**Low motorised linear axis for inspection machines**

**Who needs it and why**
- A builder of electronics inspection machines needs a single-axis positioning stage that carries a camera or tray under a low gantry.
- Its machines run two shifts. A failed axis must be swapped on site without dismantling it.

**Targets**
- Working stroke 650 mm, horizontal; centred payload 10 kg
- Speed 2 m/s; thrust 80 N continuous, 250 N peak
- Position read in steps of 1 µm or finer
- At most 1,000 mm long, 210 mm wide with connectors and 60 mm high, without mating cables
- Mass at most 14 kg
- Moving table at most 30 K above room temperature at continuous thrust, load plate fitted
- A full-load overrun at 2 m/s must do no damage
- A broken limit-signal wire must read as "limit reached"

**Must fit**
- Bed: M5 threads in two rows 115 mm apart, eight a row at 100 mm pitch
- Load plate: M5 screws 110 mm apart along the travel and 115 mm across, with a 5 mm dowel midway on each side
- Servo drive in the cabinet: 72 V three-phase, 10 A peak, thermistor input, safe stop
- Two nine-pin D-sub cables, motor and encoder, which the machine's cable chain brings to the moving table
- 24 V limit signals through a five-pole A-coded M12 cable at one fixed end

**Environment**
- Dry, indoors. Loose screws and scraps fall from above and must not land on the drive or the position measurement.

**Volume, cost and maker**
- 500 a year; factory cost at most €1,500
- The maker is a small motion-component workshop. Its surface grinder takes 400 mm. Assembly is by hand, with no fixtures to hold parts against strong forces.

## Design

**1. What the move demands**

I allow 2 kg for the moving parts, so the motor pushes 12 kg. The peak thrust then gives 250 / 12 = 21 m/s². An overrun at 2 m/s brings ½ × 12 × 2² = 24 J. These two cases size the motor and the ends.

**2. Push the table directly**

- A ball screw of 20 mm lead would turn at 6,000 rpm for 2 m/s. A 16 mm screw on an 800 mm span, clamped at one end and supported at the other, whips at roughly 4,000 rpm, and its motor would add length at one end.
- A belt can reach the speed. With a stiffness of about 0.4 MN per unit strain, 0.7 m of it stretches 250 × 0.7 / 400,000 = 0.4 mm at peak thrust, which is poor for micrometre steps.
- A linear motor has neither fault and lies flat between the rails.
- An ironless motor would avoid magnetic pull, but it needs magnets on both sides of the coil: 168 instead of 84. The cost aim settles it, so I use an iron core over a single row.

**3. Nine teeth over twelve poles**

The poles are 10 mm apart and the core is 36 mm wide, with 0.8 mm of air gap.

- **Thrust:** each phase has three coils of 75 turns. With an assumed 0.85 T in the gap, I estimate 25 N/A. So 80 N takes 3.2 A and 250 N takes 10 A, both rms. If the drive's 10 A limit is a crest value, it gives only 250 / √2 = 177 N, and 250 N needs a drive of 14 A crest; the buyer must say which.
- **Speed:** back EMF is about 41 V at 2 m/s. I estimate that 72 V holds 250 N up to 1 m/s and leaves 130 N at 2 m/s. Before release the buyer must say whether that is enough: fewer turns would need more than the drive's 10 A, so full thrust at 2 m/s would take a drive of higher voltage.
- **Heat:** three phases of 1.08 ohm make 3 × 3.2² × 1.08 = 33 W cold, 42 W at 90 °C. The core bolts to the carriage, so the load plate is its heat sink. One thermistor per phase trips at 110 °C.
- **Cogging:** the magnets lean 5°, which is 36 × tan 5° = 3.1 mm across the core, close to the 3.3 mm cogging period.

The core is 72 stamped laminations. Three steel T bars in its back take six M4 screws from the carriage.

**4. Carry the magnetic pull**

I allow 700 N of pull between core and track, to be measured. With the payload and moving weight, each of four size 15 miniature blocks carries (700 + 100 + 20) / 4 = 205 N, against a 4.61 kN rating. Peak thrust adds about 16 N for each 10 mm of the payload's height over the air gap. Life at 205 N is 50 × (4,610 / 205)³ = 570,000 km; for two shifts it must be worked out from the buyer's duty. The rails stand 90 mm apart. The near one lies against a machined shoulder; the far one stands 0.3 mm off its own and is aligned to the first.

The carriage's bridge is 7 mm thick. As a 160 mm wide beam over 90 mm it bends about 0.03 mm under 700 N, little of the 0.8 mm air gap.

**5. Cover the motor without losing length**

Bellows that fold to one-eighth would need about 90 mm at each end, taking the stage past 1,000 mm. I use a fixed cover instead. The carriage passes beneath it and comes up on both sides as two strips, 115 mm apart and 1 mm above the cover.

The cover is 1.5 mm stainless sheet. Flat, it would sag about 16 mm over its 875 mm span on hinged ends. With edges folded down to 8 mm the same sum gives 1.4 mm, inside the 2 mm over the carriage's slide strips. If a hand presses it down there, it rides on those strips.

A folded aluminium guard covers the optical scale on the far wall. The slots beside the cover also let a key reach all 16 bed bolts once the carriage is rolled aside.

**6. Extrude the base**

A base milled from an 860 × 150 × 26 mm bar would start at 9.1 kg and finish near 4.7 kg. An extrusion brings walls, channel and foot relief with it, and only the feet, wall tops and seats need milling. At 500 a year that serves the cost aim. All seats are cut in one set-up, so rails and track stay parallel.

The track is three steel plates at 280 mm pitch, because one long plate would not fit the grinder. Both dowels of a plate lie along one edge, so it cannot go in with its poles reversed.

**7. Stop a runaway**

Each end has two elastomer dampers, good for 42 J a pair over 10 mm. The mean force is 24 J / 10 mm = 2.4 kN; I allow a peak of 4.6 kN. It acts 34 mm above the end plate's lower edge. Shared by height over six M5 screws, it puts about 3.6 kN on each upper one, below a preload of 6.5 kN. The payload's share, 4.6 × 10 / 12 = 3.8 kN, pulls at the load screws and tips the blocks; I still have to check both, with its height.

The length follows: 650 stroke + 12 spare + 160 carriage + 38 dampers + 30 end plates = 890 mm. The M12 connector adds 14 mm.

**8. Keep stage cables off the moving joint**

The machine's chain already reaches the table, so both D-subs sit in a milled block on the carriage. Each motor phase uses two 7.5 A contacts. The motor and encoder leads run in a 15 mm duct under the carriage, held by two printed clamps.

The limit and home switches stand on the fixed near wall. Two of their leads run in a groove along the wall and the third goes straight across, to a board on the right end plate, just inside the M12 connector. The switches are normally closed, so a broken signal wire reads as a limit. A steel flag trips each limit 2 to 3 mm past the working stroke and over 3 mm before the damper.

**9. How the pieces are made**

- **Base:** 6063 extrusion, sawn, milled and anodised
- **Carriage, end plates, connector block, head bracket:** milled 6061, which needs no die or mould
- **Cover, guard, connector plate and lid, flag, track foil:** laser-cut; cover and guard are then folded
- **Magnet plates:** laser-cut, ground to hold the air gap, then milled with a shallow seat for each magnet
- **Laminations:** stamped, since 36,000 a year repay a die
- **Key bars:** milled steel
- **Cable clamps:** sintered PA12
- **Coils:** wound on a former and potted in epoxy
- **Bought:** rails and blocks, magnets, scale and 0.5 µm read head, switches, dampers, connectors

**10. Assembly before magnetism**

1. Press the track dowels into the base. Fit rails, scale, switches and blocks.
2. Build the carriage with coil unit, read head, connectors and leads.
3. Lower it onto the blocks while the base holds no magnets, so nothing fights the assembler.
4. Fit the two outer track plates, roll the carriage over the first, then fit the middle one.
5. Add end plates, switch plugs, guard and cover.

For service, once the load plate is off, four screws free the cover, and a lid in the connector block opens on the encoder plug.

**11. Check against the brief**

| Target | Verdict |
|---|---|
| Stroke 650 mm | Met: 662 mm between dampers |
| Payload 10 kg | Met: 205 N a block at rest, against 4.61 kN |
| Speed 2 m/s | To be tested; 41 V back EMF on 72 V |
| 80 N continuous | To be tested; needs the load plate as heat sink |
| 250 N peak | Missed above about 1 m/s, about 130 N at 2 m/s, and throughout if 10 A is a crest value; to be tested |
| Steps of 1 µm | Met: 0.5 µm |
| 1,000 × 210 × 60 mm | Met: 904 × 186 × 53 mm |
| Mass 14 kg | To be weighed; estimate 12 kg |
| Table 30 K above room | To be tested; estimate 22 K |
| Overrun at 2 m/s | To be tested; 24 J against 42 J a pair; blocks and load screws unchecked |
| Broken wire reads as limit | Met |
| Bed, load plate, drive, cables | Bed and load plate met: same hole pitches, 5 mm dowels. Buyer to confirm pin order, cable hoods under 16.5 mm thick and a drive input for 4 million counts/s |
| Swap without dismantling | Open until the carriage has its lock; the bolts are reached through the slots |
| Falling scraps | Met for straight falls onto motor and scale; open at slots and switches |
| 500 a year | Suits the chosen processes; assembly hours not yet worked out |
| €1,500 | Not costed; single magnet row and extruded base serve it; parts and hours must be priced |

Trade-offs and open points:

- The slots are open to dust, part of each rail shows and the switches stand uncovered. A fallen screw could jam the carriage or trip a switch, so the slots need flexible lips that let the strips pass, and the switches a cover; neither is in the model yet.
- There is no brake, so the carriage runs free without power. Tilted during a swap, it could slide onto a hand, so a removable lock that holds it to an end plate must be drawn and tried before release; the model that follows has none.
- The scale lies 70 mm off the centre line, so any yaw of the carriage enters the reading.
- The cover's screw heads stand 1.75 mm above the load face. A load plate that overhangs the carriage's ends by more than 11 mm needs 2 mm spacers; these narrow its heat path, so the 30 K test must include them.
- The limits serve homing and jogging; they do not stop a full-speed run.

design.py (build123d, millimetres) builds the pieces and their assembly, and ends with product, the parts list, where each made piece names the folder of its shop programs. Its other words: bodies: what moves as one, the first standing still; joins: how the copies of a body hold; joints: a tree, each at 0 in the pose drawn; stops: copies that meet at the end of a range; cables: drawn only; order: each copy with the way it comes from, and how far; show: about six seconds of the product at work; stands: false if it is held, hung or bolted down; mounted: what a wall, door or bench holds; in_place: wound, tied or threaded where it sits; carries: the load of its use; yearly: how many are made in a year; spec: the ratings, loads, sizes and flows of such a product; drives: what moves each axis; tools: tool points with their payload. Part 1 of 2:

FILE: design.py
"""Low-profile linear motor stage: a moving iron-core coil unit between two ball rails, under a fixed cover."""

import math

from build123d import *


# Sizes are in the stage's own axes: x along the travel, -y toward the connector block, heights named _Z from the bed.
STAGE = Location((0, 0, 0), (0, 0, 90))  # how it stands: the travel along y, the connector block toward +x

# Screws
THREAD_PITCH = {2.5: 0.45, 3: 0.5, 4: 0.7, 5: 0.8, 12: 1, 16: 1.5}
TAP_DRILL = {2.5: 2.05, 3: 2.5, 4: 3.3, 5: 4.2}
CLEARANCE = {2.5: 2.9, 3: 3.4, 4: 4.5, 5: 5.5}
CAP_HEAD = {2.5: (4.5, 2), 3: (5.5, 2.5), 4: (7, 3), 5: (8.5, 4)}  # ISO 4762: head, key
BUTTON_HEAD = {2.5: (4.7, 1.4, 1.5), 3: (5.7, 1.65, 2), 4: (7.6, 2.2, 2.5), 5: (9.5, 2.75, 3)}  # ISO 7380: head, height, key
RUN_OUT = 3  # pitches of drilled hole under a blind thread
LEAD_IN = 0.3  # chamfer at the mouth of a dowel hole
REAM_STOCK, REAM_CLEAR = 0.2, 0.5  # a dowel hole is drilled this much smaller and deeper
DOWEL_PRESS = 0.02  # the base holds its dowels in holes from an undersize dowel reamer
DOWEL_SLIP, DOWEL_SLOT = 0.03, 1  # what drops over two dowels has an oversize hole and a slot this much longer

# Base
BASE_L = 860
WIDTH = 150
WALL_Z = 26
WALL_T = 9.5
SEAT_Z = 16  # rail seats
SHOULDER_Z = 17.5  # datum shoulder of the master rail
FLOAT = 0.3  # the far rail and its blocks stand off their shoulders, to be aligned
CHANNEL_W, CHANNEL_Z = 58, 13  # between the rails
TRACK_BED_L, TRACK_BED_R, TRACK_Z = 855, 5.5, 10  # milled into the channel for the magnet plates
RELIEF_W = 72  # between the feet
RELIEF_H = 3
RELIEF_R = 2
GROOVE_W = 2.8  # for the sensor leads, inside each wall
GROOVE_Z = 10.5
GROOVE_R = 1
BED_PITCH, BED_COUNT, BED_Y = 100, 8, 57.5  # M5 bolts to the bed
BED_SINK_D, BED_SINK = 9, 7
SIDE_PITCH, SIDE_COUNT, SIDE_Z = 200, 5, 7  # M3 holes along both walls
SIDE_DEEP = 6.5
KEEPER_XS, KEEPER_Y = (-220, -100, 100, 220, 340), -60  # washers that keep the sensor leads in their groove
KEEPER_D, KEEPER_T, KEEPER_DEEP = 9, 0.8, 6.5  # ISO 7093 M3

# End plates
END_T = 15
END_BOTTOM_Z = 0.5  # clear of the bed
END_SHOULDER_Z = 37.5
END_RISER_W = 94.5
END_CORNER_R, END_SHOULDER_R = 2, 3
NOTCH_Z, NOTCH_R = 12.5, 3.5
END_SCREWS = ((45, 7), (65, 7), (69.5, 17))  # y, z of the M5 screws, class 8.8, mirrored
END_SINK_D, END_SINK = 9.5, 5.3
END_DEEP = 12  # thread in the base
END_DOWEL_D, END_DOWEL_L, END_DOWEL_Y, END_DOWEL_Z = 4, 12, 55, 7
END_DOWEL_IN, END_DOWEL_SPARE = 7, 1.5  # its length in the base; room behind each end
END_SIDE_Z = 29  # M3 hole in each side
BUFFER_D, BUFFER_L, BUFFER_Y, BUFFER_Z = 22, 19, 34, 34.5  # hollow elastomer dampers; each swells to 27 over its stroke of 10
BUFFER_END_D, BUFFER_BORE, BUFFER_FOOT = 15, 9, 7  # its screw is reached through the tip
BUFFER_STUD, BUFFER_DEEP = 9, 10.5  # M5

# Cover and guard
COVER_W = 98
COVER_Z = 50
COVER_T = 1.5
COVER_FOLD = 8
COVER_SCREW_Y = 27.5
COVER_DEEP = 10  # M5 thread in the end plate
FOLD_HOLE_Z = 45  # M3 hole through each end of the folds
GUARD_T = 1
GUARD_Z = 49
GUARD_LIP = 10.5
GUARD_BOTTOM_Z = 1

# Miniature profile rails, size 15
RAIL_L, RAIL_Y = 825, 45
RAIL_W, RAIL_H, RAIL_WAIST = 15, 10, 12.6
RAIL_PITCH, RAIL_COUNT = 40, 21
RAIL_HOLE, RAIL_SINK_D, RAIL_SINK = 3.5, 6, 4.5
RAIL_DEEP = 8  # M3 thread in the base
BLOCK_W, BLOCK_H, BLOCK_GAP = 32, 16, 4
BLOCK_STEEL, BLOCK_CAPS, BLOCK_L = 26.7, 42.1, 56  # over the steel body, the return caps and the lubricators
BLOCK_HOLES = (20, 25)
BLOCK_DEEP = 4
BLOCK_X = 32.5  # each side of the carriage's hole pattern

# Magnet track
POLE = 10  # pole pitch
SKEW = 5  # degrees, one cogging period across the core
MAGNET_W, MAGNET_L, MAGNET_T = 8, 36, 3
SEGMENTS, SEGMENT_POLES = 3, 28
SEGMENT_W, SEGMENT_T, SEGMENT_GAP = 57, 3.8, 0.2  # ground from 4 mm plate
SEGMENT_SCREW_PITCH, SEGMENT_SCREW_Y = 70, 23.5
SEGMENT_DOWEL_D, SEGMENT_DOWEL_L, SEGMENT_DOWEL_PITCH = 3, 10, 180  # both along the near edge, so that a segment lies down one way round only
MAGNET_SEAT_W, MAGNET_SEAT_L, MAGNET_SEAT_R, MAGNET_SEAT_DEEP = 8.1, 38.6, 1.6, 0.4  # a milled seat sets each magnet's pitch and skew
FOIL_W, FOIL_T = 39, 0.2  # resin fills the gaps under it
AIR_GAP = 0.8

# Coil unit: nine teeth over twelve poles
TEETH = 9
TOOTH_W, TOOTH_H, YOKE_H = 5.5, 13.6, 8
CORE_L = 126
END_TOOTH_W, END_TOOTH_H = 2.5, 11.4  # unwound, against end cogging
LAMINATION_T, LAMINATIONS, LAMINATION_R = 0.5, 72, 0.3  # bonded in a fixture to 36 +-0.4, with a sheet more or less if need be
KEY_PITCH, KEY_SCREW_Y = 40, 10  # three T bars in the yoke, two M4 each
KEY_NECK_W, KEY_HEAD_W, KEY_HEAD_H, KEY_LIP, KEY_PLAY = 7, 11, 3, 2, 0.2
LINER_T, LINER_PLAY, LINER_END_PLAY, COLLAR_L = 0.25, 0.1, 0.6, 38.6  # its play on the tooth's width and on the stack
COIL_BUILD, COIL_H, WIRE_D = 3.3, 12.5, 0.67  # 75 turns in five ordered layers
COIL_PLAY, COIL_END_PLAY, COIL_BORE_R = 0.2, 1.4, 1  # the former is this much larger than the liner, and has round corners
COIL_LEAD_X, COIL_LEAD_Z, COIL_LEAD_Y = 2.5, 25, 24.5
WINDING_BOARD_X0, WINDING_BOARD_X1, WINDING_BOARD_H, WINDING_BOARD_T, WINDING_BOARD_Y = -62, 76, 19, 1, 23
MOTOR_PLUG_X, MOTOR_PLUG_Z = 70, 27  # the header on the board's end faces the connector block
MOTOR_TAIL_W = 0.64  # the header's square solder tails, cropped level with the coils' leads
COIL_HOLE, THERMISTOR_HOLE, MOTOR_PIN_HOLE, MOTOR_PEG = 0.9, 0.7, 1.02, (2.44, 6)  # in the winding board
POT_L, POT_W, POT_EAR_W, POT_SKIN = 129, 50, 8, 1.5  # the ear holds the header
THERMISTOR_D, THERMISTOR_L, THERMISTOR_Y, THERMISTOR_GLUE = 2.4, 6, 20.8, 0.1  # one on the bare end turn of a coil of each phase
THERMISTOR_PITCH, THERMISTOR_WIRE = 4, 0.5

# Carriage; its x is measured from the middle of the load holes
STROKE = 650  # working stroke
POSE_X = 19
CARRIAGE_X0, CARRIAGE_X1 = -65, 95
CARRIAGE_NEAR_Y = -74
STRIP_Y, STRIP_W, STRIP_Z = 57.5, 12, 51
LEDGE_Z, OVERHANG_Z = 48.5, 35  # top and underside of the near overhang
BRIDGE_Z = 46
SLIDE_L, SLIDE_W, SLIDE_T, SLIDE_Y = 150, 8, 0.5, 22  # strips on the bridge carry the cover when a hand presses it down by 2
FOLD_SLOT_W, FOLD_SLOT_Z = 6, 38.5  # the cover's folds run in these
MOTOR_POCKET_W, RIB_Z, RIB_LEAD_IN = 52, 27, 0.5
STRIKER_T, STRIKER_W, STRIKER_RELIEF = 4, 18, 16.5  # a lug at each end of each rib meets its buffer; the rib is cut away behind it
LOAD_PITCH, LOAD_DEEP = 110, 10  # M5
LOAD_DOWEL_D, LOAD_DOWEL_DEEP = 5, 8  # H7
BLOCK_SINK_D, BLOCK_SCREW_Z = 6.5, 38.5
KEY_SINK_D, KEY_SINK = 8.2, 3.4
DUCT_X, DUCT_W = 80, 15  # cable duct across the underside
MOTOR_CABLE, ENCODER_CABLE = (79, 4.8), (84.6, 3)  # x in the duct, diameter; both are screened
MOTOR_JACKET_YS = (-14, -76.5)  # where the motor cable's cores fan out
CLAMP_L, CLAMP_W, CLAMP_T, CLAMP_TONGUE = 26, 8, 2, 6.4
CLAMP_PITCH, CLAMP_Y, CLAMP_SQUEEZE = 21, 54, 0.1  # it squeezes each jacket by this part of its diameter
SMALL_DEEP = 7  # M2.5 threads
EARTH_X, EARTH_Y, EARTH_WASHER_D, EARTH_WASHER_T = 79, 4, 6, 0.4  # earth screw under the bridge, on a DIN 6798 washer
LUG_D, LUG_T, LUG_NECK, LUG_BARREL_D, LUG_BARREL_L = 5.7, 0.75, 4.2, 3.3, 4.8  # M3 ring terminal
FLAG_X, FLAG_L, FLAG_W, FLAG_T, FLAG_R = 13.5, 124, 12.5, 1, 1  # trips each limit about 2.5 past the working stroke and 3.5 before the buffer
FLAG_PITCH, FLAG_SCREW_Y = 50, -64.5

# Encoder, on the far wall under the guard
SCALE_L, SCALE_W, SCALE_T, SCALE_Y = 720, 6, 0.3, 70
HEAD_X, HEAD_L, HEAD_W, HEAD_H, HEAD_Z = 48.5, 30, 8, 10, 27.5
HEAD_PITCH, HEAD_DEEP = 18, 5
BRACKET_L, BRACKET_W, BRACKET_H, BRACKET_T, BRACKET_FOOT = 42, 10.5, 9.5, 3, 2.5
BRACKET_PITCH, BRACKET_SCREW_Z, BRACKET_ADJUST = 32, 43.5, 1.2  # the slots set the head's ride height
FLANK_DEEP = 7.5  # M3 threads in the carriage's sides

# Connector block
BOX_L, BOX_W, BOX_H = 28.5, 34, 32
BOX_STEP, BOX_STEP_Z = 2, 33.8  # clears the wall and the sensors
BOX_SCREW_XS, BOX_SCREW_Z = (78.5, 86.5), 44.5
BOX_SINK_D, BOX_SINK = 6, 10
ROOM_Y, ROOM_W, ROOM_H, ROOM_R = -91.8, 28.4, 20, 3.2
ROOM_FRONT, ROOM_DEEP, ROOM_STEP = 8, 24, 2  # lower behind, under the screws
WINDOW_Z, WINDOW_H, WINDOW_R = 36.5, 7, 3.2  # open to the front, so that the finished motor cable is laid in
FACE_T = 1.5  # connector plate and lid
HATCH_W, HATCH_H, HATCH_Z = 25.4, 15, 31.5  # in the back, to reach the encoder's plug
LID_SINK, LID_TOP_Z, LID_PLAY = 3, 41, 0.3  # the lid and its screws lie under the back face
LID_PITCH, LID_SCREW_Z = 18, 19.5

# D-sub connectors, shell size E (IEC 60807-3)
DSUB_YS = (-83.5, -100)  # motor pins, signal socket
DSUB_FLANGE_L, DSUB_FLANGE_W, DSUB_FLANGE_T = 30.8, 12.5, 1
DSUB_JACKS, DSUB_HOLE = 25, 3.1
DSUB_MALE, DSUB_FEMALE, DSUB_REAR = (17.8, 9.2), (16.3, 7.9), (18.6, 10)
DSUB_FRONT_H, DSUB_REAR_H, DSUB_WALL, DSUB_R, DSUB_TAPER = 6, 4, 0.4, 2.6, 10
DSUB_PITCH, DSUB_ROWS, DSUB_PIN_D = 2.77, 2.84, 1
DSUB_TAIL, DSUB_TAIL_D = 3, 0.8
DSUB_PLAY = 0.5  # cut-out over the rear shell
JACK_AF, JACK_H, JACK_THREAD, JACK_DEEP = 4.8, 5, 8, 6.5

# Signal board, behind the D-sub socket; x, y from the socket's middle
BOARD_T = 1.6
SIGNAL_BOARD_L, SIGNAL_BOARD_Y0, SIGNAL_BOARD_Y1, SIGNAL_BOARD_R = 19, -11.4, 5.5, 2.8
BOARD_R, BOARD_PIN_HOLE = 1, 1
HEAD_PLUG = (-3, -8.8)
SH = (1, 3, 2.9, 4.3, 1.8)  # JST SH: pitch, length over the end pins, width and depth of the header, how far the plug stands out
GH = (1.25, 4.5, 4.25, 4.1, 1.8)  # JST GH, likewise
MICRO_FIT = (3, 6.65, 7.4, 9.9, 7.4)  # Molex Micro-Fit 3.0 with two rows, likewise
HEADER_WALL = 0.5
GRIP = 0.03  # by which a plug or a contact is larger than its seat

# Proximity sensors on the near wall: left limit, home, right limit
SENSOR_XS, SENSOR_Y = (-377.5, -327.5, 401.5), -71.3
SENSOR_NOSE, SENSOR_TAIL, SENSOR_W, SENSOR_H = 17, 9, 7.4, 7
SENSOR_SINK_D, SENSOR_SINK, SENSOR_DEEP = 6, 1.5, 8
SENSOR_SLEEVE_D, SENSOR_SLEEVE_L, SENSOR_CABLE_D = 4, 4, 2.6

# Sensor board and M12 socket, between the buffers of the right end plate; y across the stage
SENSOR_BOARD_L, SENSOR_BOARD_H, SENSOR_BOARD_Z = 39, 17, 30.5
SENSOR_BOARD_PITCH, SENSOR_BOARD_SCREW_Z, BOARD_SCREW_HOLE = 28, 43.5, 3.2
SENSOR_BOARD_DEEP, SPACER_D, SPACER_L = 7, 6, 3
SENSOR_PLUG_YS, OUTLET_PLUG_Y, PLUG_MOUTH_Z = (1.9, -6.5, -14.9), 11.6, 32  # the plugs lie lower than the carriage's bridge
M12_Z, M12_THREAD, M12_FLANGE_D, M12_FLANGE_T = 27, 16, 20, 4  # with pins, as the stage takes its supply here
M12_HOLE, M12_PANEL, M12_NUT_AF, M12_NUT_T, M12_WRENCH_D = 16.2, 4, 19, 3, 26  # its nut sits in a counterbore that takes a socket wrench
M12_MATE, M12_NOSE, M12_CORE, M12_DEEP, M12_KEY = 12, 10, 8.6, 9, 0.8  # male face of IEC 61076-2-101, A-coded
M12_CIRCLE, M12_PIN_D, M12_PIN_L = 5, 1, 7
M12_TAIL, M12_INSERT_D, M12_CUP, M12_CONTACT_D = 9, 10.2, 4, 1.4

# Sizes that follow
LENGTH = BASE_L + 2 * END_T
END_X = (BASE_L + END_T) / 2
END_TOP_Z = COVER_Z - COVER_T
WALL_Y = WIDTH / 2 - WALL_T
PAD_Z = SEAT_Z + BLOCK_H
END_DOWEL_DEEP = END_DOWEL_L - END_DOWEL_IN + END_DOWEL_SPARE
SEGMENT_L = SEGMENT_POLES * POLE
SEGMENT_Z = TRACK_Z + SEGMENT_T
MAGNET_Z = SEGMENT_Z - MAGNET_SEAT_DEEP
TOOTH_Z = MAGNET_Z + MAGNET_T + FOIL_T + AIR_GAP
YOKE_Z = TOOTH_Z + TOOTH_H
ROOF_Z = YOKE_Z + YOKE_H
TOOTH_PITCH = 4 * POLE / 3
STACK = LAMINATIONS * LAMINATION_T
COIL_TOP_Z = YOKE_Z - LINER_T
LINER_W, LINER_L = TOOTH_W + LINER_PLAY + 2 * LINER_T, STACK + LINER_END_PLAY + 2 * LINER_T
COIL_W, COIL_L, COIL_R = LINER_W + COIL_PLAY + 2 * COIL_BUILD, LINER_L + COIL_END_PLAY + 2 * COIL_BUILD, COIL_BORE_R + COIL_BUILD
WINDING_BOARD_Z = (TOOTH_Z + ROOF_Z) / 2
THERMISTOR_Z = COIL_TOP_Z + THERMISTOR_GLUE + THERMISTOR_D / 2
MOTOR_MOUTH_Y = WINDING_BOARD_Y - MICRO_FIT[3]
CARRIAGE_FAR_Y = STRIP_Y + STRIP_W / 2
BOX_X = CARRIAGE_X1 - BOX_L
BOX_Y = CARRIAGE_NEAR_Y - BOX_W
BOX_Z = LEDGE_Z - BOX_H / 2
BOX_LOW_Z = LEDGE_Z - BOX_H
DSUB_X = BOX_X - FACE_T
STOP_X = BASE_L / 2 - BUFFER_L
TRAVEL = (-STOP_X - CARRIAGE_X0 - POSE_X, STOP_X - CARRIAGE_X1 - POSE_X)
SPARE = (TRAVEL[1] - TRAVEL[0] - STROKE) / 2
M12_FACE = M12_FLANGE_T + M12_NOSE
SENSOR_BOARD_X = BASE_L / 2 - SPACER_L
SENSOR_PLUG_X = SENSOR_BOARD_X - BOARD_T - GH[2] / 2

SIDES = (-1, 1)
ON_FLOOR = (Align.CENTER, Align.CENTER, Align.MIN)
HANGING = (Align.CENTER, Align.CENTER, Align.MAX)
UP, DOWN, LEFT, RIGHT, NEAR, FAR = (0, 0, 1), (0, 0, -1), (-1, 0, 0), (1, 0, 0), (0, -1, 0), (0, 1, 0)


def row(pitch, count, middle=0):
    return [middle + (k - (count - 1) / 2) * pitch for k in range(count)]


# Hole patterns: the mouth of each hole
TOOTH_XS = row(TOOTH_PITCH, TEETH)
THERMISTOR_XS = TOOTH_XS[-3:]
KEY_XS = row(KEY_PITCH, 3)
SEGMENT_XS = row(SEGMENT_L, SEGMENTS)
SEGMENT_SCREWS = [(x, s * SEGMENT_SCREW_Y) for s in SIDES for x in row(SEGMENT_SCREW_PITCH, 4)]
SEGMENT_DOWELS = [(x, -SEGMENT_SCREW_Y) for x in row(SEGMENT_DOWEL_PITCH, 2)]  # hole, slot
MAGNET_XS = row(POLE, SEGMENT_POLES)  # north is up at the end with the round dowel hole, and alternates from there
RAIL_HOLES = [(x, s * RAIL_Y, SEAT_Z) for s in SIDES for x in row(RAIL_PITCH, RAIL_COUNT)]
TRACK_HOLES = [(at + x, y, TRACK_Z) for at in SEGMENT_XS for x, y in SEGMENT_SCREWS]
TRACK_DOWELS = [(at + x, y, TRACK_Z) for at in SEGMENT_XS for x, y in SEGMENT_DOWELS]
BED_HOLES = [(x, s * BED_Y, SEAT_Z) for s in SIDES for x in row(BED_PITCH, BED_COUNT)]
KEEPER_HOLES = [(x, KEEPER_Y, SEAT_Z) for x in KEEPER_XS]
SENSOR_HOLES = [(x, SENSOR_Y, WALL_Z) for x in SENSOR_XS]
SIDE_XS = row(SIDE_PITCH, SIDE_COUNT)
END_HOLES = [(s * y, z) for s in SIDES for y, z in END_SCREWS]
END_DOWELS = [(s * END_DOWEL_Y, END_DOWEL_Z) for s in SIDES]  # hole, slot
BUFFER_HOLES = [(0, s * BUFFER_Y, BUFFER_Z) for s in SIDES]
SENSOR_BOARD_HOLES = [(0, y, SENSOR_BOARD_SCREW_Z) for y in row(SENSOR_BOARD_PITCH, 2)]
COVER_HOLES = [(e * END_X, s * COVER_SCREW_Y) for e in SIDES for s in SIDES]
GUARD_HOLES = [(x, SIDE_Z) for x in SIDE_XS] + [(e * END_X, END_SIDE_Z) for e in SIDES]
BLOCK_SCREWS = [(x, y) for s in SIDES for y in row(BLOCK_HOLES[1], 2, s * RAIL_Y) for e in SIDES for x in row(BLOCK_HOLES[0], 2, e * BLOCK_X)]
KEY_SCREWS = [(x, s * KEY_SCREW_Y) for s in SIDES for x in KEY_XS]
LOAD_HOLES = [(x, s * STRIP_Y, STRIP_Z) for s in SIDES for x in row(LOAD_PITCH, 2)]
LOAD_DOWELS = [(0, s * STRIP_Y, STRIP_Z) for s in SIDES]
FLAG_HOLES = [(x, FLAG_SCREW_Y, OVERHANG_Z) for x in row(FLAG_PITCH, 3, FLAG_X)]
CLAMP_HOLES = [(x, s * CLAMP_Y, PAD_Z) for s in SIDES for x in row(CLAMP_PITCH, 2, DUCT_X)]
BRACKET_HOLES = [(x, CARRIAGE_FAR_Y, BRACKET_SCREW_Z) for x in row(BRACKET_PITCH, 2, HEAD_X)]
BOX_HOLES = [(x, CARRIAGE_NEAR_Y, BOX_SCREW_Z) for x in BOX_SCREW_XS]
LID_HOLES = [(CARRIAGE_X1 - LID_SINK, y, LID_SCREW_Z) for y in row(LID_PITCH, 2, ROOM_Y)]
JACK_HOLES = [(y, z) for y in DSUB_YS for z in row(DSUB_JACKS, 2, BOX_Z)]
DSUB_PINS = [(x, DSUB_ROWS / 2) for x in row(DSUB_PITCH, 5)] + [(x, -DSUB_ROWS / 2) for x in row(DSUB_PITCH, 4)]
COIL_PADS = [(x + s * COIL_LEAD_X, COIL_LEAD_Z - WINDING_BOARD_Z) for x in TOOTH_XS for s in SIDES]
THERMISTOR_PADS = [(x, THERMISTOR_Z - WINDING_BOARD_Z) for at in THERMISTOR_XS for x in row(THERMISTOR_PITCH, 2, at)]
MOTOR_PADS = [(x, z - WINDING_BOARD_Z) for x in row(MICRO_FIT[0], 2, MOTOR_PLUG_X) for z in row(MICRO_FIT[0], 3, MOTOR_PLUG_Z)]  # U, V, W, spare, two for the thermistors
MOTOR_PEGS = [(MOTOR_PLUG_X + MOTOR_PEG[0], MOTOR_PLUG_Z + s * MOTOR_PEG[1] - WINDING_BOARD_Z) for s in SIDES]
# Pins 1 to 4 run anticlockwise seen from outside, with the key between 1 and 2; pin 5 is in the middle.
M12_SPOTS = [(M12_CIRCLE / 2 * math.cos(math.radians(a)), M12_CIRCLE / 2 * math.sin(math.radians(a))) for a in (-45, 45, 135, 225)] + [(0, 0)]


def facing(way, points):
    """A place at each point, with its z along way: out of a hole, or toward a screw's head."""
    return [Plane(origin=p, z_dir=way).location for p in points]


def tapped_hole(d, deep):
    CounterBoreHole(TAP_DRILL[d] / 2, d / 2, deep, depth=deep + RUN_OUT * THREAD_PITCH[d])


def dowel_hole(d, deep, over=0):
    CounterSinkHole((d + over) / 2, d / 2 + LEAD_IN, depth=deep, counter_sink_angle=90)
    Hole((d - REAM_STOCK) / 2, deep + REAM_CLEAR)


def dowel_slot(d, deep):
    """The room of a slot along x for the second dowel, with its mouth at z = 0."""
    with BuildPart() as room:
        with BuildSketch():
            SlotCenterToCenter(DOWEL_SLOT, d + DOWEL_SLIP)
        extrude(amount=-deep)
        with BuildSketch():
            SlotCenterToCenter(DOWEL_SLOT, d + DOWEL_SLIP + 2 * LEAD_IN)
        extrude(amount=-LEAD_IN, taper=45)
    return room.part


def corners(sketch, points):
    return [v for v in sketch.vertices() if any(math.dist((v.X, v.Y), p) < 0.01 for p in points)]


# ---- The fixed link


def base_section(stock=0):
    """The base across (y, z), with stock on the faces that are milled after extrusion."""
    def side(s, shoulder):
        points = [(RELIEF_W / 2, RELIEF_H), (RELIEF_W / 2, -stock), (WIDTH / 2, -stock), (WIDTH / 2, WALL_Z + stock), (WALL_Y, WALL_Z + stock),
                  (WALL_Y, GROOVE_Z), (WALL_Y - GROOVE_W, GROOVE_Z), (WALL_Y - GROOVE_W, SEAT_Z + stock), (shoulder + stock, SEAT_Z + stock),
                  (shoulder + stock, SHOULDER_Z), (CHANNEL_W / 2, SHOULDER_Z), (CHANNEL_W / 2, CHANNEL_Z)]
        return [(s * y, z) for y, z in points]

    datum = RAIL_Y - RAIL_W / 2
    with BuildSketch() as section:
        Polygon(*side(1, datum - FLOAT), *side(-1, datum)[::-1], align=None)
        fillet(corners(section, [(s * RELIEF_W / 2, RELIEF_H) for s in SIDES]), RELIEF_R)
        fillet(corners(section, [(s * y, GROOVE_Z) for s in SIDES for y in (WALL_Y, WALL_Y - GROOVE_W)]), GROOVE_R)
    return section.sketch


def make_base():
    with BuildPart() as base:
        extrude(Plane.YZ * base_section(), amount=BASE_L / 2, both=True)
        with BuildSketch(Plane.XY.offset(TRACK_Z)):
            RectangleRounded(TRACK_BED_L, CHANNEL_W, TRACK_BED_R)
        extrude(amount=CHANNEL_Z - TRACK_Z, mode=Mode.SUBTRACT)
        with Locations(*RAIL_HOLES):
            tapped_hole(3, RAIL_DEEP)
        with Locations(*TRACK_HOLES):
            Hole(4 / 2, TRACK_Z)
        with Locations(*TRACK_DOWELS):
            dowel_hole(SEGMENT_DOWEL_D, TRACK_Z, -DOWEL_PRESS)
        with Locations(*BED_HOLES):
            CounterBoreHole(CLEARANCE[5] / 2, BED_SINK_D / 2, BED_SINK, depth=SEAT_Z)
        with Locations(*KEEPER_HOLES):
            tapped_hole(3, KEEPER_DEEP)
        with Locations(*SENSOR_HOLES):
            tapped_hole(3, SENSOR_DEEP)
        for s in SIDES:
            with Locations(*facing((0, s, 0), [(x, s * WIDTH / 2, SIDE_Z) for x in SIDE_XS])):
                tapped_hole(3, SIDE_DEEP)
            with Locations(*facing((s, 0, 0), [(s * BASE_L / 2, y, z) for y, z in END_HOLES])):
                tapped_hole(5, END_DEEP)
            with Locations(*facing((s, 0, 0), [(s * BASE_L / 2, y, z) for y, z in END_DOWELS])):
                dowel_hole(END_DOWEL_D, END_DOWEL_IN + END_DOWEL_SPARE, -DOWEL_PRESS)
    return base.part


def end_plate_outline():
    """The end plate across (y, z)."""
    half = [(RELIEF_W / 2, NOTCH_Z), (RELIEF_W / 2, END_BOTTOM_Z), (WIDTH / 2, END_BOTTOM_Z), (WIDTH / 2, END_SHOULDER_Z),
            (END_RISER_W / 2, END_SHOULDER_Z), (END_RISER_W / 2, END_TOP_Z)]
    with BuildSketch() as outline:
        Polygon(*half, *[(-y, z) for y, z in half[::-1]], align=None)
        for (y, z), radius in ((half[0], NOTCH_R), (half[2], END_CORNER_R), (half[3], END_SHOULDER_R), (half[5], END_CORNER_R)):
            fillet(corners(outline, [(y, z), (-y, z)]), radius)
    return outline.sketch


def make_end_plate():
    """Its inner face is x = 0."""
    slot = dowel_slot(END_DOWEL_D, END_DOWEL_DEEP)
    with BuildPart() as plate:
        extrude(Plane.YZ * end_plate_outline(), amount=END_T)
        with Locations(*facing(RIGHT, [(END_T, y, z) for y, z in END_HOLES])):
            CounterBoreHole(CLEARANCE[5] / 2, END_SINK_D / 2, END_SINK, depth=END_T)
        with Locations(*facing(LEFT, [(0, *END_DOWELS[0])])):
            dowel_hole(END_DOWEL_D, END_DOWEL_DEEP, DOWEL_SLIP)
        with Locations(Plane((0, *END_DOWELS[1]), FAR, LEFT)):
            add(slot, mode=Mode.SUBTRACT)
        with Locations(*facing(LEFT, BUFFER_HOLES)):
            tapped_hole(5, BUFFER_DEEP)
        for s in SIDES:
            with Locations((END_T / 2, s * COVER_SCREW_Y, END_TOP_Z)):
                tapped_hole(5, COVER_DEEP)
            with Locations(*facing((0, s, 0), [(END_T / 2, s * WIDTH / 2, END_SIDE_Z), (END_T / 2, s * END_RISER_W / 2, FOLD_HOLE_Z)])):
                tapped_hole(3, SIDE_DEEP)
    return plate.part


def make_socket_end_plate():
    """The right end plate also carries the sensor board and the M12 socket"""
    with BuildPart() as plate:
        add(make_end_plate())
        with Locations(*facing(LEFT, SENSOR_BOARD_HOLES)):
            tapped_hole(3, SENSOR_BOARD_DEEP)
        with Locations(*facing(LEFT, [(0, 0, M12_Z)])):
            CounterBoreHole(M12_HOLE / 2, M12_WRENCH_D / 2, END_T - M12_PANEL, depth=END_T)
    return plate.part


def make_cover():
    """Its top is z = 0; the folds are bent at a radius of one thickness."""
    with BuildPart() as cover:
        with BuildSketch(Plane.YZ) as section:
            Rectangle(COVER_W, COVER_FOLD, align=(Align.CENTER, Align.MAX))
            fillet(section.vertices().group_by(Axis.Y)[-1], 2 * COVER_T)
            with BuildSketch(mode=Mode.SUBTRACT) as inside:
                with Locations((0, -COVER_T)):
                    Rectangle(COVER_W - 2 * COVER_T, COVER_FOLD, align=(Align.CENTER, Align.MAX))
                fillet(inside.vertices().group_by(Axis.Y)[-1], COVER_T)
        extrude(amount=LENGTH / 2, both=True)
        with Locations(*COVER_HOLES):
            Hole(CLEARANCE[5] / 2)
        with Locations(*facing(NEAR, [(e * END_X, 0, FOLD_HOLE_Z - COVER_Z) for e in SIDES])):
            Hole(CLEARANCE[3] / 2)
    return cover.part


def make_guard():
    """Its inner face is y = 0."""
    with BuildPart() as guard:
        with BuildSketch(Plane.YZ) as section:
            tip, under = GUARD_T - GUARD_LIP, GUARD_Z - GUARD_T
            Polygon((0, GUARD_BOTTOM_Z), (GUARD_T, GUARD_BOTTOM_Z), (GUARD_T, GUARD_Z), (tip, GUARD_Z), (tip, under), (0, under), align=None)
            fillet(corners(section, [(GUARD_T, GUARD_Z)]), 2 * GUARD_T)
            fillet(corners(section, [(0, under)]), GUARD_T)
        extrude(amount=LENGTH / 2, both=True)
        with Locations(*facing(FAR, [(x, GUARD_T, z) for x, z in GUARD_HOLES])):
            Hole(CLEARANCE[3] / 2)
    return guard.part


def rail_section(play=0):
    w, n, h = RAIL_W / 2 + play, RAIL_WAIST / 2 + play, RAIL_H
    half = [(w, -play), (w, h * 0.45), (n, h * 0.58), (n, h * 0.68), (w, h * 0.8), (w, h * 0.95 + play), (w - h * 0.05, h + play)]
    with BuildSketch(Plane.YZ) as section:
        Polygon(*half, *[(-y, z) for y, z in half[::-1]], align=None)
    return section.sketch


def make_rail():
    with BuildPart() as rail:
        extrude(rail_section(), amount=RAIL_L / 2, both=True)
        with Locations((0, 0, RAIL_H)):
            with GridLocations(RAIL_PITCH, 1, RAIL_COUNT, 1):
                CounterBoreHole(RAIL_HOLE / 2, RAIL_SINK_D / 2, RAIL_SINK)
    return rail.part


def make_guide_block():
    """It stands over the rail's underside, z = 0: steel body, return caps, lubricators with end seals."""
    with BuildPart() as block:
        with Locations((0, 0, BLOCK_GAP)):
            Box(BLOCK_STEEL, BLOCK_W, BLOCK_H - BLOCK_GAP, align=ON_FLOOR)
            chamfer(block.edges().filter_by(Axis.X).group_by(Axis.Z)[-1], 0.3)
            Box(BLOCK_CAPS, BLOCK_W - 0.6, BLOCK_H - BLOCK_GAP - 0.4, align=ON_FLOOR)
            Box(BLOCK_L, BLOCK_W - 1.4, BLOCK_H - BLOCK_GAP - 0.8, align=ON_FLOOR)
        extrude(rail_section(0.15), amount=BLOCK_L, both=True, mode=Mode.SUBTRACT)
        with Locations((0, 0, BLOCK_H)):
            with GridLocations(*BLOCK_HOLES, 2, 2):
                Hole(3 / 2, BLOCK_DEEP)
    return block.part


def skewed(length, width):
    """Corners of a plate whose ends lie along the skewed magnets."""
    lean = width / 2 * math.tan(math.radians(SKEW))
    return [(-length / 2 + lean, -width / 2), (length / 2 + lean, -width / 2), (length / 2 - lean, width / 2), (-length / 2 - lean, width / 2)]


def make_magnet_plate():
    slot = dowel_slot(SEGMENT_DOWEL_D, SEGMENT_T)
    with BuildPart() as plate:
        with BuildSketch():
            Polygon(*skewed(SEGMENT_L - SEGMENT_GAP, SEGMENT_W), align=None)
            with Locations(*SEGMENT_SCREWS):
                Circle(CLEARANCE[4] / 2, mode=Mode.SUBTRACT)
        extrude(amount=SEGMENT_T)
        with BuildSketch(Plane.XY.offset(SEGMENT_T)):
            with Locations(*[(x, 0) for x in MAGNET_XS]):
                RectangleRounded(MAGNET_SEAT_W, MAGNET_SEAT_L, MAGNET_SEAT_R, rotation=SKEW)
        extrude(amount=-MAGNET_SEAT_DEEP, mode=Mode.SUBTRACT)
        with Locations(*facing(DOWN, SEGMENT_DOWELS[:1])):
            dowel_hole(SEGMENT_DOWEL_D, SEGMENT_T, DOWEL_SLIP)
        with Locations(Plane((*SEGMENT_DOWELS[1], 0), RIGHT, DOWN)):
            add(slot, mode=Mode.SUBTRACT)
    return plate.part


def make_magnet():
    with BuildPart() as magnet:
        Box(MAGNET_W, MAGNET_L, MAGNET_T, align=ON_FLOOR)
    return magnet.part


def make_track_resin():
    """It fills the gaps between the magnets and closes their sides, from the plate, z = 0, up to the foil."""
    with BuildPart() as resin:
        with BuildSketch():
            Polygon(*skewed(SEGMENT_L - 2 * SEGMENT_GAP, FOIL_W), align=None)
            with Locations(*[(x, 0) for x in MAGNET_XS]):
                Rectangle(MAGNET_W, MAGNET_L, rotation=SKEW, mode=Mode.SUBTRACT)
        extrude(amount=MAGNET_T - MAGNET_SEAT_DEEP)
    return resin.part


def make_track_foil():
    with BuildPart() as foil:
        with BuildSketch():
            Polygon(*skewed(SEGMENT_L - 2 * SEGMENT_GAP, FOIL_W), align=None)
        extrude(amount=FOIL_T)
    return foil.part


def make_scale():
    with BuildPart() as tape:
        Box(SCALE_L, SCALE_W, SCALE_T, align=ON_FLOOR)
    return tape.part


def make_buffer():
    """A barrel on z = 0, with its captive screw."""
    end, bore = BUFFER_END_D / 2, BUFFER_BORE / 2
    with BuildPart() as buffer:
        with BuildSketch(Plane.XZ):
            with BuildLine():
                Polyline((end, BUFFER_L), (bore, BUFFER_L), (bore, BUFFER_FOOT), (0, BUFFER_FOOT), (0, -BUFFER_STUD), (5 / 2, -BUFFER_STUD), (5 / 2, 0), (end, 0))
                ThreePointArc((end, 0), (BUFFER_D / 2, BUFFER_L / 2), (end, BUFFER_L))
            make_face()
        revolve(axis=Axis.Z)
        with BuildSketch(Plane.XY.offset(BUFFER_FOOT)):
            RegularPolygon(CAP_HEAD[5][1] / 2, 6, major_radius=False)
        extrude(amount=-BUFFER_FOOT / 2, mode=Mode.SUBTRACT)
    return buffer.part


def make_sensor():
    """Its screw is at the origin; it senses upward, near its nose."""
    with BuildPart() as sensor:
        with Locations(((SENSOR_TAIL - SENSOR_NOSE) / 2, 0)):
            Box(SENSOR_NOSE + SENSOR_TAIL, SENSOR_W, SENSOR_H, align=ON_FLOOR)
        chamfer(sensor.edges().group_by(Axis.Z)[-1], 0.4)
        with Locations(*facing(RIGHT, [(SENSOR_TAIL, 0, SENSOR_SLEEVE_D / 2 + 1)])):
            Cylinder(SENSOR_SLEEVE_D / 2, SENSOR_SLEEVE_L, align=ON_FLOOR)
        with Locations((0, 0, SENSOR_H)):
            CounterBoreHole(CLEARANCE[3] / 2, SENSOR_SINK_D / 2, SENSOR_SINK)
        with Locations((SENSOR_W / 2 - SENSOR_NOSE, 0, SENSOR_H)):
            Hole(SENSOR_W / 3, 0.2)
    return sensor.part


def make_sensor_board():
    """Its lower edge is y = 0."""
    with BuildPart() as board:
        with BuildSketch():
            RectangleRounded(SENSOR_BOARD_L, SENSOR_BOARD_H, BOARD_R, align=(Align.CENTER, Align.MIN))
            with Locations(*[(y, z - SENSOR_BOARD_Z) for _, y, z in SENSOR_BOARD_HOLES]):
                Circle(BOARD_SCREW_HOLE / 2, mode=Mode.SUBTRACT)
        extrude(amount=BOARD_T)
    return board.part


def make_m12_shell():
    """The flange lies on z = 0; the cordset's nut screws onto the nose."""
    with BuildPart() as shell:
        Cylinder(M12_FLANGE_D / 2, M12_FLANGE_T, align=ON_FLOOR)
        chamfer(shell.edges().sort_by(Axis.Z)[-1], 0.4)
        Cylinder(M12_MATE / 2, M12_FACE, align=ON_FLOOR)
        chamfer(shell.edges().sort_by(Axis.Z)[-1], 0.4)
        Cylinder(M12_THREAD / 2, M12_TAIL, align=HANGING)
        Hole(M12_INSERT_D / 2)
    return shell.part


def make_m12_nut():
    with BuildPart() as nut:
        with BuildSketch():
            RegularPolygon(M12_NUT_AF / 2, 6, major_radius=False)
            Circle(M12_THREAD / 2, mode=Mode.SUBTRACT)
        extrude(amount=-M12_NUT_T)
    return nut.part


def make_m12_insert():
    with BuildPart() as insert:
        with Locations((0, 0, M12_FACE)):
            Cylinder((M12_INSERT_D + GRIP) / 2, M12_FACE + M12_TAIL, align=HANGING)
            Hole(M12_CORE / 2, M12_DEEP)
        with Locations((M12_CORE / 2, 0, M12_FACE)):
            Box(M12_KEY, M12_KEY, M12_DEEP, align=HANGING)  # key of the A coding
        with Locations(*M12_SPOTS):
            Hole((M12_CONTACT_D - GRIP) / 2)
    return insert.part


def make_m12_contact():
    with BuildPart() as contact:
        with Locations((0, 0, M12_FACE - M12_DEEP)):
            Cylinder(M12_CONTACT_D / 2, M12_FACE - M12_DEEP + M12_TAIL + M12_CUP, align=HANGING)
            Cylinder(M12_PIN_D / 2, M12_PIN_L, align=ON_FLOOR)
        chamfer(contact.edges().sort_by(Axis.Z)[-1], 0.25)
    return contact.part


# ---- The coil unit


def lamination_outline():
    """Corners of a lamination, anticlockwise; the tooth tips are y = 0."""
    end, top = CORE_L / 2, TOOTH_H + YOKE_H
    short = TOOTH_H - END_TOOTH_H
    points = [(-end, top), (-end, short), (END_TOOTH_W - end, short), (END_TOOTH_W - end, TOOTH_H)]
    for x in TOOTH_XS:
        points += [(x - TOOTH_W / 2, TOOTH_H), (x - TOOTH_W / 2, 0), (x + TOOTH_W / 2, 0), (x + TOOTH_W / 2, TOOTH_H)]
    points += [(end - END_TOOTH_W, TOOTH_H), (end - END_TOOTH_W, short), (end, short), (end, top)]
    neck, head = (KEY_NECK_W + KEY_PLAY) / 2, (KEY_HEAD_W + KEY_PLAY) / 2
    slot = [(neck, top), (neck, top - KEY_LIP), (head, top - KEY_LIP), (head, top - KEY_LIP - KEY_HEAD_H - KEY_PLAY)]
    for x in KEY_XS[::-1]:
        points += [(x + u, y) for u, y in slot] + [(x - u, y) for u, y in slot[::-1]]
    return points


def make_lamination():
    with BuildPart() as lamination:
        with BuildSketch() as outline:
            Polygon(*lamination_outline(), align=None)
            fillet(outline.vertices(), LAMINATION_R)
        extrude(amount=LAMINATION_T)
    return lamination.part


def make_key_bar():
    """A T bar along y; its shoulders, z = 0, bear under the lips of the yoke."""
    with BuildPart() as bar:
        Box(KEY_HEAD_W, STACK, KEY_HEAD_H, align=HANGING)
        Box(KEY_NECK_W, STACK, KEY_LIP - KEY_PLAY, align=ON_FLOOR)
        with Locations(*[(0, s * KEY_SCREW_Y) for s in SIDES]):
            Hole(4 / 2)
    return bar.part


def make_slot_liner():
    """Aramid paper round a tooth, with a collar under the yoke, z = 0."""
    with BuildPart() as liner:
        Box(LINER_W, LINER_L, COIL_H + LINER_T, align=HANGING)
        Box(COIL_W, COLLAR_L, LINER_T, align=HANGING)
        Box(TOOTH_W + LINER_PLAY, STACK + LINER_END_PLAY, 2 * TOOTH_H, mode=Mode.SUBTRACT)
        mouth = liner.faces().sort_by(Axis.Z)[-1].inner_wires()[0]
        chamfer(mouth.edges().filter_by(Axis.Y), LAMINATION_R * 0.8)  # leads the tooth in, and clears its root
    return liner.part


def make_coil():
    """Its top is z = 0; both wire ends stand out toward the winding board."""
    with BuildPart() as coil:
        with BuildSketch():
            RectangleRounded(COIL_W, COIL_L, COIL_R)
            RectangleRounded(LINER_W + COIL_PLAY, LINER_L + COIL_END_PLAY, COIL_BORE_R, mode=Mode.SUBTRACT)
        extrude(amount=-COIL_H)
        with Locations(*facing(FAR, [(s * COIL_LEAD_X, COIL_LEAD_Y, COIL_LEAD_Z - COIL_TOP_Z) for s in SIDES])):
            Cylinder(WIRE_D / 2, COIL_BUILD, align=HANGING)
    return coil.part


def make_winding_board():
    with BuildPart() as board:
        with BuildSketch():
            with Locations((WINDING_BOARD_X0, 0)):
                RectangleRounded(WINDING_BOARD_X1 - WINDING_BOARD_X0, WINDING_BOARD_H, BOARD_R, align=(Align.MIN, Align.CENTER))
            for pads, hole in ((COIL_PADS, COIL_HOLE), (THERMISTOR_PADS, THERMISTOR_HOLE), (MOTOR_PADS + MOTOR_PEGS, MOTOR_PIN_HOLE)):
                with Locations(*pads):
                    Circle(hole / 2, mode=Mode.SUBTRACT)
        extrude(amount=WINDING_BOARD_T)
    return board.part


def make_thermistor():
    """A bead along x; both wires stand out toward the winding board."""
    with BuildPart() as bead:
        Cylinder(THERMISTOR_D / 2, THERMISTOR_L, rotation=(0, 90, 0))
        with Locations(*facing(FAR, [(x, 0, 0) for x in row(THERMISTOR_PITCH, 2)])):
            Cylinder(THERMISTOR_WIRE / 2, COIL_LEAD_Y - THERMISTOR_Y, align=ON_FLOOR)
    return bead.part


def make_potting():
    """The resin round core, coils, board and the header's foot; the yoke's back and the tooth tips stay bare."""
    bead = make_thermistor()
    pitch, ends, width, deep, _ = MICRO_FIT
    with BuildPart() as resin:
        with BuildSketch(Plane.XY.offset(TOOTH_Z)):
            RectangleRounded(POT_L, POT_W, POT_SKIN)
            with Locations((0, POT_W / 2)):
                RectangleRounded(WINDING_BOARD_X1 + POT_SKIN, POT_EAR_W, POT_SKIN, align=(Align.MIN, Align.MAX))
        extrude(amount=ROOF_Z - TOOTH_Z)
        with Locations((0, 0, ROOF_Z)):
            Box(CORE_L, STACK, YOKE_H + END_TOOTH_H, align=HANGING, mode=Mode.SUBTRACT)
        with Locations(*[(x, 0, YOKE_Z) for x in TOOTH_XS]):
            Box(TOOTH_W, STACK, TOOTH_H, align=HANGING, mode=Mode.SUBTRACT)
            Box(COIL_W, COLLAR_L, LINER_T, align=HANGING, mode=Mode.SUBTRACT)
        with BuildSketch(Plane.XY.offset(COIL_TOP_Z)):
            with Locations(*[(x, 0) for x in TOOTH_XS]):
                RectangleRounded(COIL_W, COIL_L, COIL_R)
        extrude(amount=-COIL_H, mode=Mode.SUBTRACT)
        with Locations((WINDING_BOARD_X0, WINDING_BOARD_Y, WINDING_BOARD_Z)):
            Box(WINDING_BOARD_X1 - WINDING_BOARD_X0, WINDING_BOARD_T, WINDING_BOARD_H, align=(Align.MIN, Align.MIN, Align.CENTER), mode=Mode.SUBTRACT)
        with Locations(*facing(FAR, [(x, COIL_LEAD_Y, COIL_LEAD_Z) for x, _ in COIL_PADS])):
            Cylinder(WIRE_D / 2, COIL_BUILD, align=HANGING, mode=Mode.SUBTRACT)
        with Locations(*[(x, THERMISTOR_Y, THERMISTOR_Z) for x in THERMISTOR_XS]):
            add(bead, mode=Mode.SUBTRACT)
        with Locations((MOTOR_PLUG_X, MOTOR_MOUTH_Y + deep / 2, MOTOR_PLUG_Z)):
            Box(width, deep, 2 * pitch + ends, mode=Mode.SUBTRACT)
        with Locations(*facing(FAR, [(x, COIL_LEAD_Y, WINDING_BOARD_Z + z) for x, z in MOTOR_PADS])):
            Box(MOTOR_TAIL_W, MOTOR_TAIL_W, COIL_LEAD_Y - WINDING_BOARD_Y, align=HANGING, mode=Mode.SUBTRACT)
    return resin.part


# ---- The carriage


def carriage_section():
    """Corners of the carriage across (y, z), anticlockwise from the near overhang."""
    outer, inner, slot = CARRIAGE_FAR_Y, STRIP_Y - STRIP_W / 2, STRIP_Y - STRIP_W / 2 - FOLD_SLOT_W
    datum, pad, pocket = RAIL_Y - BLOCK_W / 2, RAIL_Y + BLOCK_W / 2, MOTOR_POCKET_W / 2
    top = [(outer, STRIP_Z), (inner, STRIP_Z), (inner, FOLD_SLOT_Z), (slot, FOLD_SLOT_Z), (slot, BRIDGE_Z)]
    rib = lambda side: [(pocket, ROOF_Z), (pocket, RIB_Z), (side - RIB_LEAD_IN, RIB_Z), (side, RIB_Z + RIB_LEAD_IN), (side, PAD_Z)]
    return [(CARRIAGE_NEAR_Y, OVERHANG_Z), (-pad - FLOAT, OVERHANG_Z), (-pad - FLOAT, PAD_Z), *[(-y, z) for y, z in rib(datum)[::-1]], *rib(datum - FLOAT), (outer, PAD_Z),
            *top, *[(-y, z) for y, z in top[::-1]], (-outer, LEDGE_Z), (CARRIAGE_NEAR_Y, LEDGE_Z)]


def make_carriage():
    with BuildPart() as carriage:
        with BuildSketch(Plane.YZ.offset(CARRIAGE_X0)):
            Polygon(*carriage_section(), align=None)
        extrude(amount=CARRIAGE_X1 - CARRIAGE_X0)
        for s, end in zip(SIDES, (CARRIAGE_X0, CARRIAGE_X1)):
            with Locations(*[(end - s * STRIKER_T / 2, y, PAD_Z) for y in row(MOTOR_POCKET_W + STRIKER_W, 2)]):
                Box(STRIKER_T, STRIKER_W, PAD_Z - RIB_Z, align=HANGING)
            with Locations((end - s * (STRIKER_T + STRIKER_RELIEF / 2), 0, PAD_Z)):
                Box(STRIKER_RELIEF, WIDTH, PAD_Z, align=HANGING, mode=Mode.SUBTRACT)
        with Locations((DUCT_X, 0, ROOF_Z)):
            Box(DUCT_W, WIDTH, ROOF_Z, align=HANGING, mode=Mode.SUBTRACT)
        with Locations(*[(x, y, STRIP_Z) for x, y in BLOCK_SCREWS]):
            CounterBoreHole(CLEARANCE[3] / 2, BLOCK_SINK_D / 2, STRIP_Z - BLOCK_SCREW_Z)
        with Locations(*[(x, y, BRIDGE_Z) for x, y in KEY_SCREWS]):
            CounterBoreHole(CLEARANCE[4] / 2, KEY_SINK_D / 2, KEY_SINK)
        with Locations(*LOAD_HOLES):
            tapped_hole(5, LOAD_DEEP)
        with Locations(*LOAD_DOWELS):
            dowel_hole(LOAD_DOWEL_D, LOAD_DOWEL_DEEP)
        with Locations(*facing(DOWN, FLAG_HOLES + CLAMP_HOLES)):
            tapped_hole(2.5, SMALL_DEEP)
        with Locations((EARTH_X, EARTH_Y, BRIDGE_Z)):
            Hole(3 / 2)
        with Locations(*facing(FAR, BRACKET_HOLES), *facing(NEAR, BOX_HOLES)):
            tapped_hole(3, FLANK_DEEP)
    return carriage.part


def make_slide_strip():
    with BuildPart() as strip:
        Box(SLIDE_L, SLIDE_W, SLIDE_T, align=ON_FLOOR)
    return strip.part


def make_sensor_flag():
    """Its outer edge is y = 0."""
    with BuildPart() as flag:
        with BuildSketch():
            RectangleRounded(FLAG_L, FLAG_W, FLAG_R, align=(Align.CENTER, Align.MIN))
            with Locations(*[(x - FLAG_X, y - CARRIAGE_NEAR_Y) for x, y, _ in FLAG_HOLES]):
                Circle(CLEARANCE[2.5] / 2, mode=Mode.SUBTRACT)
        extrude(amount=FLAG_T)
    return flag.part


def make_cable_clamp():
    """Its tongue stands up into the duct and presses each lead against the roof."""
    with BuildPart() as clamp:
        with BuildSketch():
            RectangleRounded(CLAMP_L, CLAMP_W, 1)
            with GridLocations(CLAMP_PITCH, 1, 2, 1):
                Circle(CLEARANCE[2.5] / 2, mode=Mode.SUBTRACT)
        extrude(amount=-CLAMP_T)
        with BuildSketch(Plane.XZ):
            Rectangle(DUCT_W - 0.6, CLAMP_TONGUE, align=(Align.CENTER, Align.MIN))
            for x, d in (MOTOR_CABLE, ENCODER_CABLE):
                with Locations((x - DUCT_X, ROOF_Z - PAD_Z + CLAMP_SQUEEZE * d)):
                    SlotCenterToCenter(d, d, rotation=90, mode=Mode.SUBTRACT)
        extrude(amount=CLAMP_W / 2, both=True)
    return clamp.part

def make_head_bracket():
    """Its back is y = 0, its underside z = 0."""
    with BuildPart() as bracket:
        Box(BRACKET_L, BRACKET_T, BRACKET_H, align=(Align.CENTER, Align.MIN, Align.MIN))
        Box(BRACKET_L, BRACKET_W, BRACKET_FOOT, align=(Align.CENTER, Align.MIN, Align.MIN))
        with BuildSketch(Plane.XZ):
            with Locations(*[(x, BRACKET_SCREW_Z - HEAD_Z - HEAD_H) for x in row(BRACKET_PITCH, 2)]):
                SlotCenterToCenter(BRACKET_ADJUST, CLEARANCE[3], rotation=90)
        extrude(amount=-BRACKET_T, mode=Mode.SUBTRACT)
        with Locations(*[(x, SCALE_Y - CARRIAGE_FAR_Y) for x in row(HEAD_PITCH, 2)]):
            Hole(CLEARANCE[2.5] / 2)
    return bracket.part


def make_read_head():
    with BuildPart() as head:
        Box(HEAD_L, HEAD_W, HEAD_H, align=ON_FLOOR)
        chamfer(head.edges().filter_by(Axis.Z), 0.5)
        Box(HEAD_L / 4, SCALE_W, 0.4, align=ON_FLOOR, mode=Mode.SUBTRACT)  # the window
        with Locations(*[(x, 0, HEAD_H) for x in row(HEAD_PITCH, 2)]):
            Hole(2.5 / 2, HEAD_DEEP)
    return head.part


def make_connector_block():
    """In the carriage's coordinates; it is open toward -x, and has a hatch toward +x."""
    with BuildPart() as block:
        with BuildSketch(Plane.YZ.offset(BOX_X)):
            inner, low = CARRIAGE_NEAR_Y, BOX_LOW_Z
            Polygon((BOX_Y, low), (inner - BOX_STEP, low), (inner - BOX_STEP, BOX_STEP_Z), (inner, BOX_STEP_Z), (inner, LEDGE_Z), (BOX_Y, LEDGE_Z), align=None)
        extrude(amount=BOX_L)
        for step, deep in ((0, ROOM_FRONT), (ROOM_STEP, ROOM_DEEP)):
            with BuildSketch(Plane.YZ.offset(BOX_X)):
                with Locations((ROOM_Y, BOX_Z - step / 2)):
                    RectangleRounded(ROOM_W, ROOM_H - step, ROOM_R)
            extrude(amount=deep, mode=Mode.SUBTRACT)
        with BuildSketch(Plane.XZ.offset(-CARRIAGE_NEAR_Y)):
            with Locations((DUCT_X + DUCT_W / 2, WINDOW_Z)):
                RectangleRounded(BOX_L, WINDOW_H, WINDOW_R, align=(Align.MAX, Align.CENTER))
        extrude(amount=CARRIAGE_NEAR_Y - ROOM_Y - ROOM_W / 2 + ROOM_R, mode=Mode.SUBTRACT)
        with Locations(*facing(NEAR, [(x, BOX_Y, z) for x, _, z in BOX_HOLES])):
            CounterBoreHole(CLEARANCE[3] / 2, BOX_SINK_D / 2, BOX_SINK, depth=BOX_W)
        with Locations(*facing(LEFT, [(BOX_X, y, z) for y, z in JACK_HOLES])):
            tapped_hole(3, JACK_DEEP)
        with BuildSketch(Plane.YZ.offset(CARRIAGE_X1)):
            with Locations((ROOM_Y, LID_TOP_Z)):
                RectangleRounded(ROOM_W, BOX_H, ROOM_R, align=(Align.CENTER, Align.MAX))
        extrude(amount=-LID_SINK, mode=Mode.SUBTRACT)
        with BuildSketch(Plane.YZ.offset(CARRIAGE_X1)):
            with Locations((ROOM_Y, HATCH_Z)):
                RectangleRounded(HATCH_W, HATCH_H, ROOM_R)
        extrude(amount=ROOM_DEEP - BOX_L, mode=Mode.SUBTRACT)
        with Locations(*facing(RIGHT, LID_HOLES)):
            tapped_hole(2.5, SMALL_DEEP)
    return block.part


def make_connector_lid():
    """Flat; its lower edge, y = 0, is level with the block's underside."""
    with BuildPart() as lid:
        with BuildSketch():
            RectangleRounded(ROOM_W - 2 * LID_PLAY, LID_TOP_Z - LID_PLAY - BOX_LOW_Z, ROOM_R, align=(Align.CENTER, Align.MIN))
            with Locations(*[(y - ROOM_Y, z - BOX_LOW_Z) for _, y, z in LID_HOLES]):
                Circle(CLEARANCE[2.5] / 2, mode=Mode.SUBTRACT)
        extrude(amount=FACE_T)
    return lid.part


def dsub_outline(size, grow=0):
    """The D of a shell, long along x, with its wide side toward +y."""
    length, width = size[0] + 2 * grow, size[1] + 2 * grow
    with BuildSketch() as outline:
        Trapezoid(length + 2 * DSUB_R * math.tan(math.radians(DSUB_TAPER)), width, 90 - DSUB_TAPER, rotation=180)
        fillet(outline.vertices(), DSUB_R + grow)
    return outline.sketch


def make_connector_plate():
    """Flat, with x upward and y across the stage; the origin is the middle of the motor connector."""
    with BuildPart() as plate:
        with BuildSketch():
            inner, outer, step = CARRIAGE_NEAR_Y - DSUB_YS[0], BOX_Y - DSUB_YS[0], BOX_STEP_Z - BOX_Z
            Polygon((-BOX_H / 2, outer), (BOX_H / 2, outer), (BOX_H / 2, inner), (step, inner), (step, inner - BOX_STEP), (-BOX_H / 2, inner - BOX_STEP), align=None)
            with Locations(*[(0, y - DSUB_YS[0]) for y in DSUB_YS]):
                add(dsub_outline(DSUB_REAR, DSUB_PLAY / 2), mode=Mode.SUBTRACT)
                with GridLocations(DSUB_JACKS, 1, 2, 1):
                    Circle(CLEARANCE[3] / 2, mode=Mode.SUBTRACT)
        extrude(amount=FACE_T)
    return plate.part


def make_dsub_shell(size):
    """The flange lies on z = 0 and the cable's plug comes from +z."""
    with BuildPart() as shell:
        with BuildSketch():
            RectangleRounded(DSUB_FLANGE_L, DSUB_FLANGE_W, 1)
            with GridLocations(DSUB_JACKS, 1, 2, 1):
                Circle(DSUB_HOLE / 2, mode=Mode.SUBTRACT)
        extrude(amount=DSUB_FLANGE_T)
        for outline, far in ((size, DSUB_FLANGE_T + DSUB_FRONT_H), (DSUB_REAR, DSUB_WALL - DSUB_REAR_H)):
            extrude(dsub_outline(outline), amount=far, dir=UP)
            extrude(dsub_outline(outline, -DSUB_WALL), amount=far, dir=UP, mode=Mode.SUBTRACT)
    return shell.part


def make_dsub_insert(size, high):
    with BuildPart() as insert:
        extrude(dsub_outline(size, -DSUB_WALL), amount=high, dir=UP)
        extrude(dsub_outline(DSUB_REAR, -DSUB_WALL), amount=DSUB_REAR_H, dir=DOWN)
        with Locations(*DSUB_PINS):
            Hole((DSUB_PIN_D - GRIP) / 2)
    return insert.part


def make_dsub_contact(high):
    with BuildPart() as contact:
        with Locations((0, 0, high)):
            Cylinder(DSUB_PIN_D / 2, high + DSUB_REAR_H, align=HANGING)
            Cylinder(DSUB_TAIL_D / 2, high + DSUB_REAR_H + DSUB_TAIL, align=HANGING)
        chamfer(contact.edges().sort_by(Axis.Z)[-1], 0.25)
    return contact.part


def make_jack_screw():
    with BuildPart() as jack:
        with BuildSketch():
            RegularPolygon(JACK_AF / 2, 6, major_radius=False)
        extrude(amount=JACK_H)
        Cylinder(3 / 2, JACK_THREAD, align=HANGING)
        with Locations((0, 0, JACK_H)):
            Hole(2.8 / 2, JACK_H - 1)  # 4-40 UNC, for the plug's screw
    return jack.part


def make_signal_board():
    with BuildPart() as board:
        with BuildSketch() as outline:
            with Locations((0, SIGNAL_BOARD_Y0)):
                Rectangle(SIGNAL_BOARD_L, SIGNAL_BOARD_Y1 - SIGNAL_BOARD_Y0, align=(Align.CENTER, Align.MIN))
            fillet(outline.vertices().group_by(Axis.Y)[-1], SIGNAL_BOARD_R)
            fillet(outline.vertices().group_by(Axis.Y)[0], BOARD_R)
            with Locations(*[(x, -y) for x, y in DSUB_PINS]):
                Circle(BOARD_PIN_HOLE / 2, mode=Mode.SUBTRACT)
        extrude(amount=BOARD_T)
    return board.part


# ---- Standard parts


def plug_body(series, pins, grip=0):
    """The outline of a wire-to-board plug, with the rib that keys it."""
    pitch, ends, width, _, _ = series
    with BuildSketch() as outline:
        Rectangle((pins - 1) * pitch + ends - 2 * HEADER_WALL + grip, width - 3 * HEADER_WALL + grip)
        with Locations((0, HEADER_WALL / 2)):
            Rectangle(pitch, width - 2.5 * HEADER_WALL)
    return outline.sketch
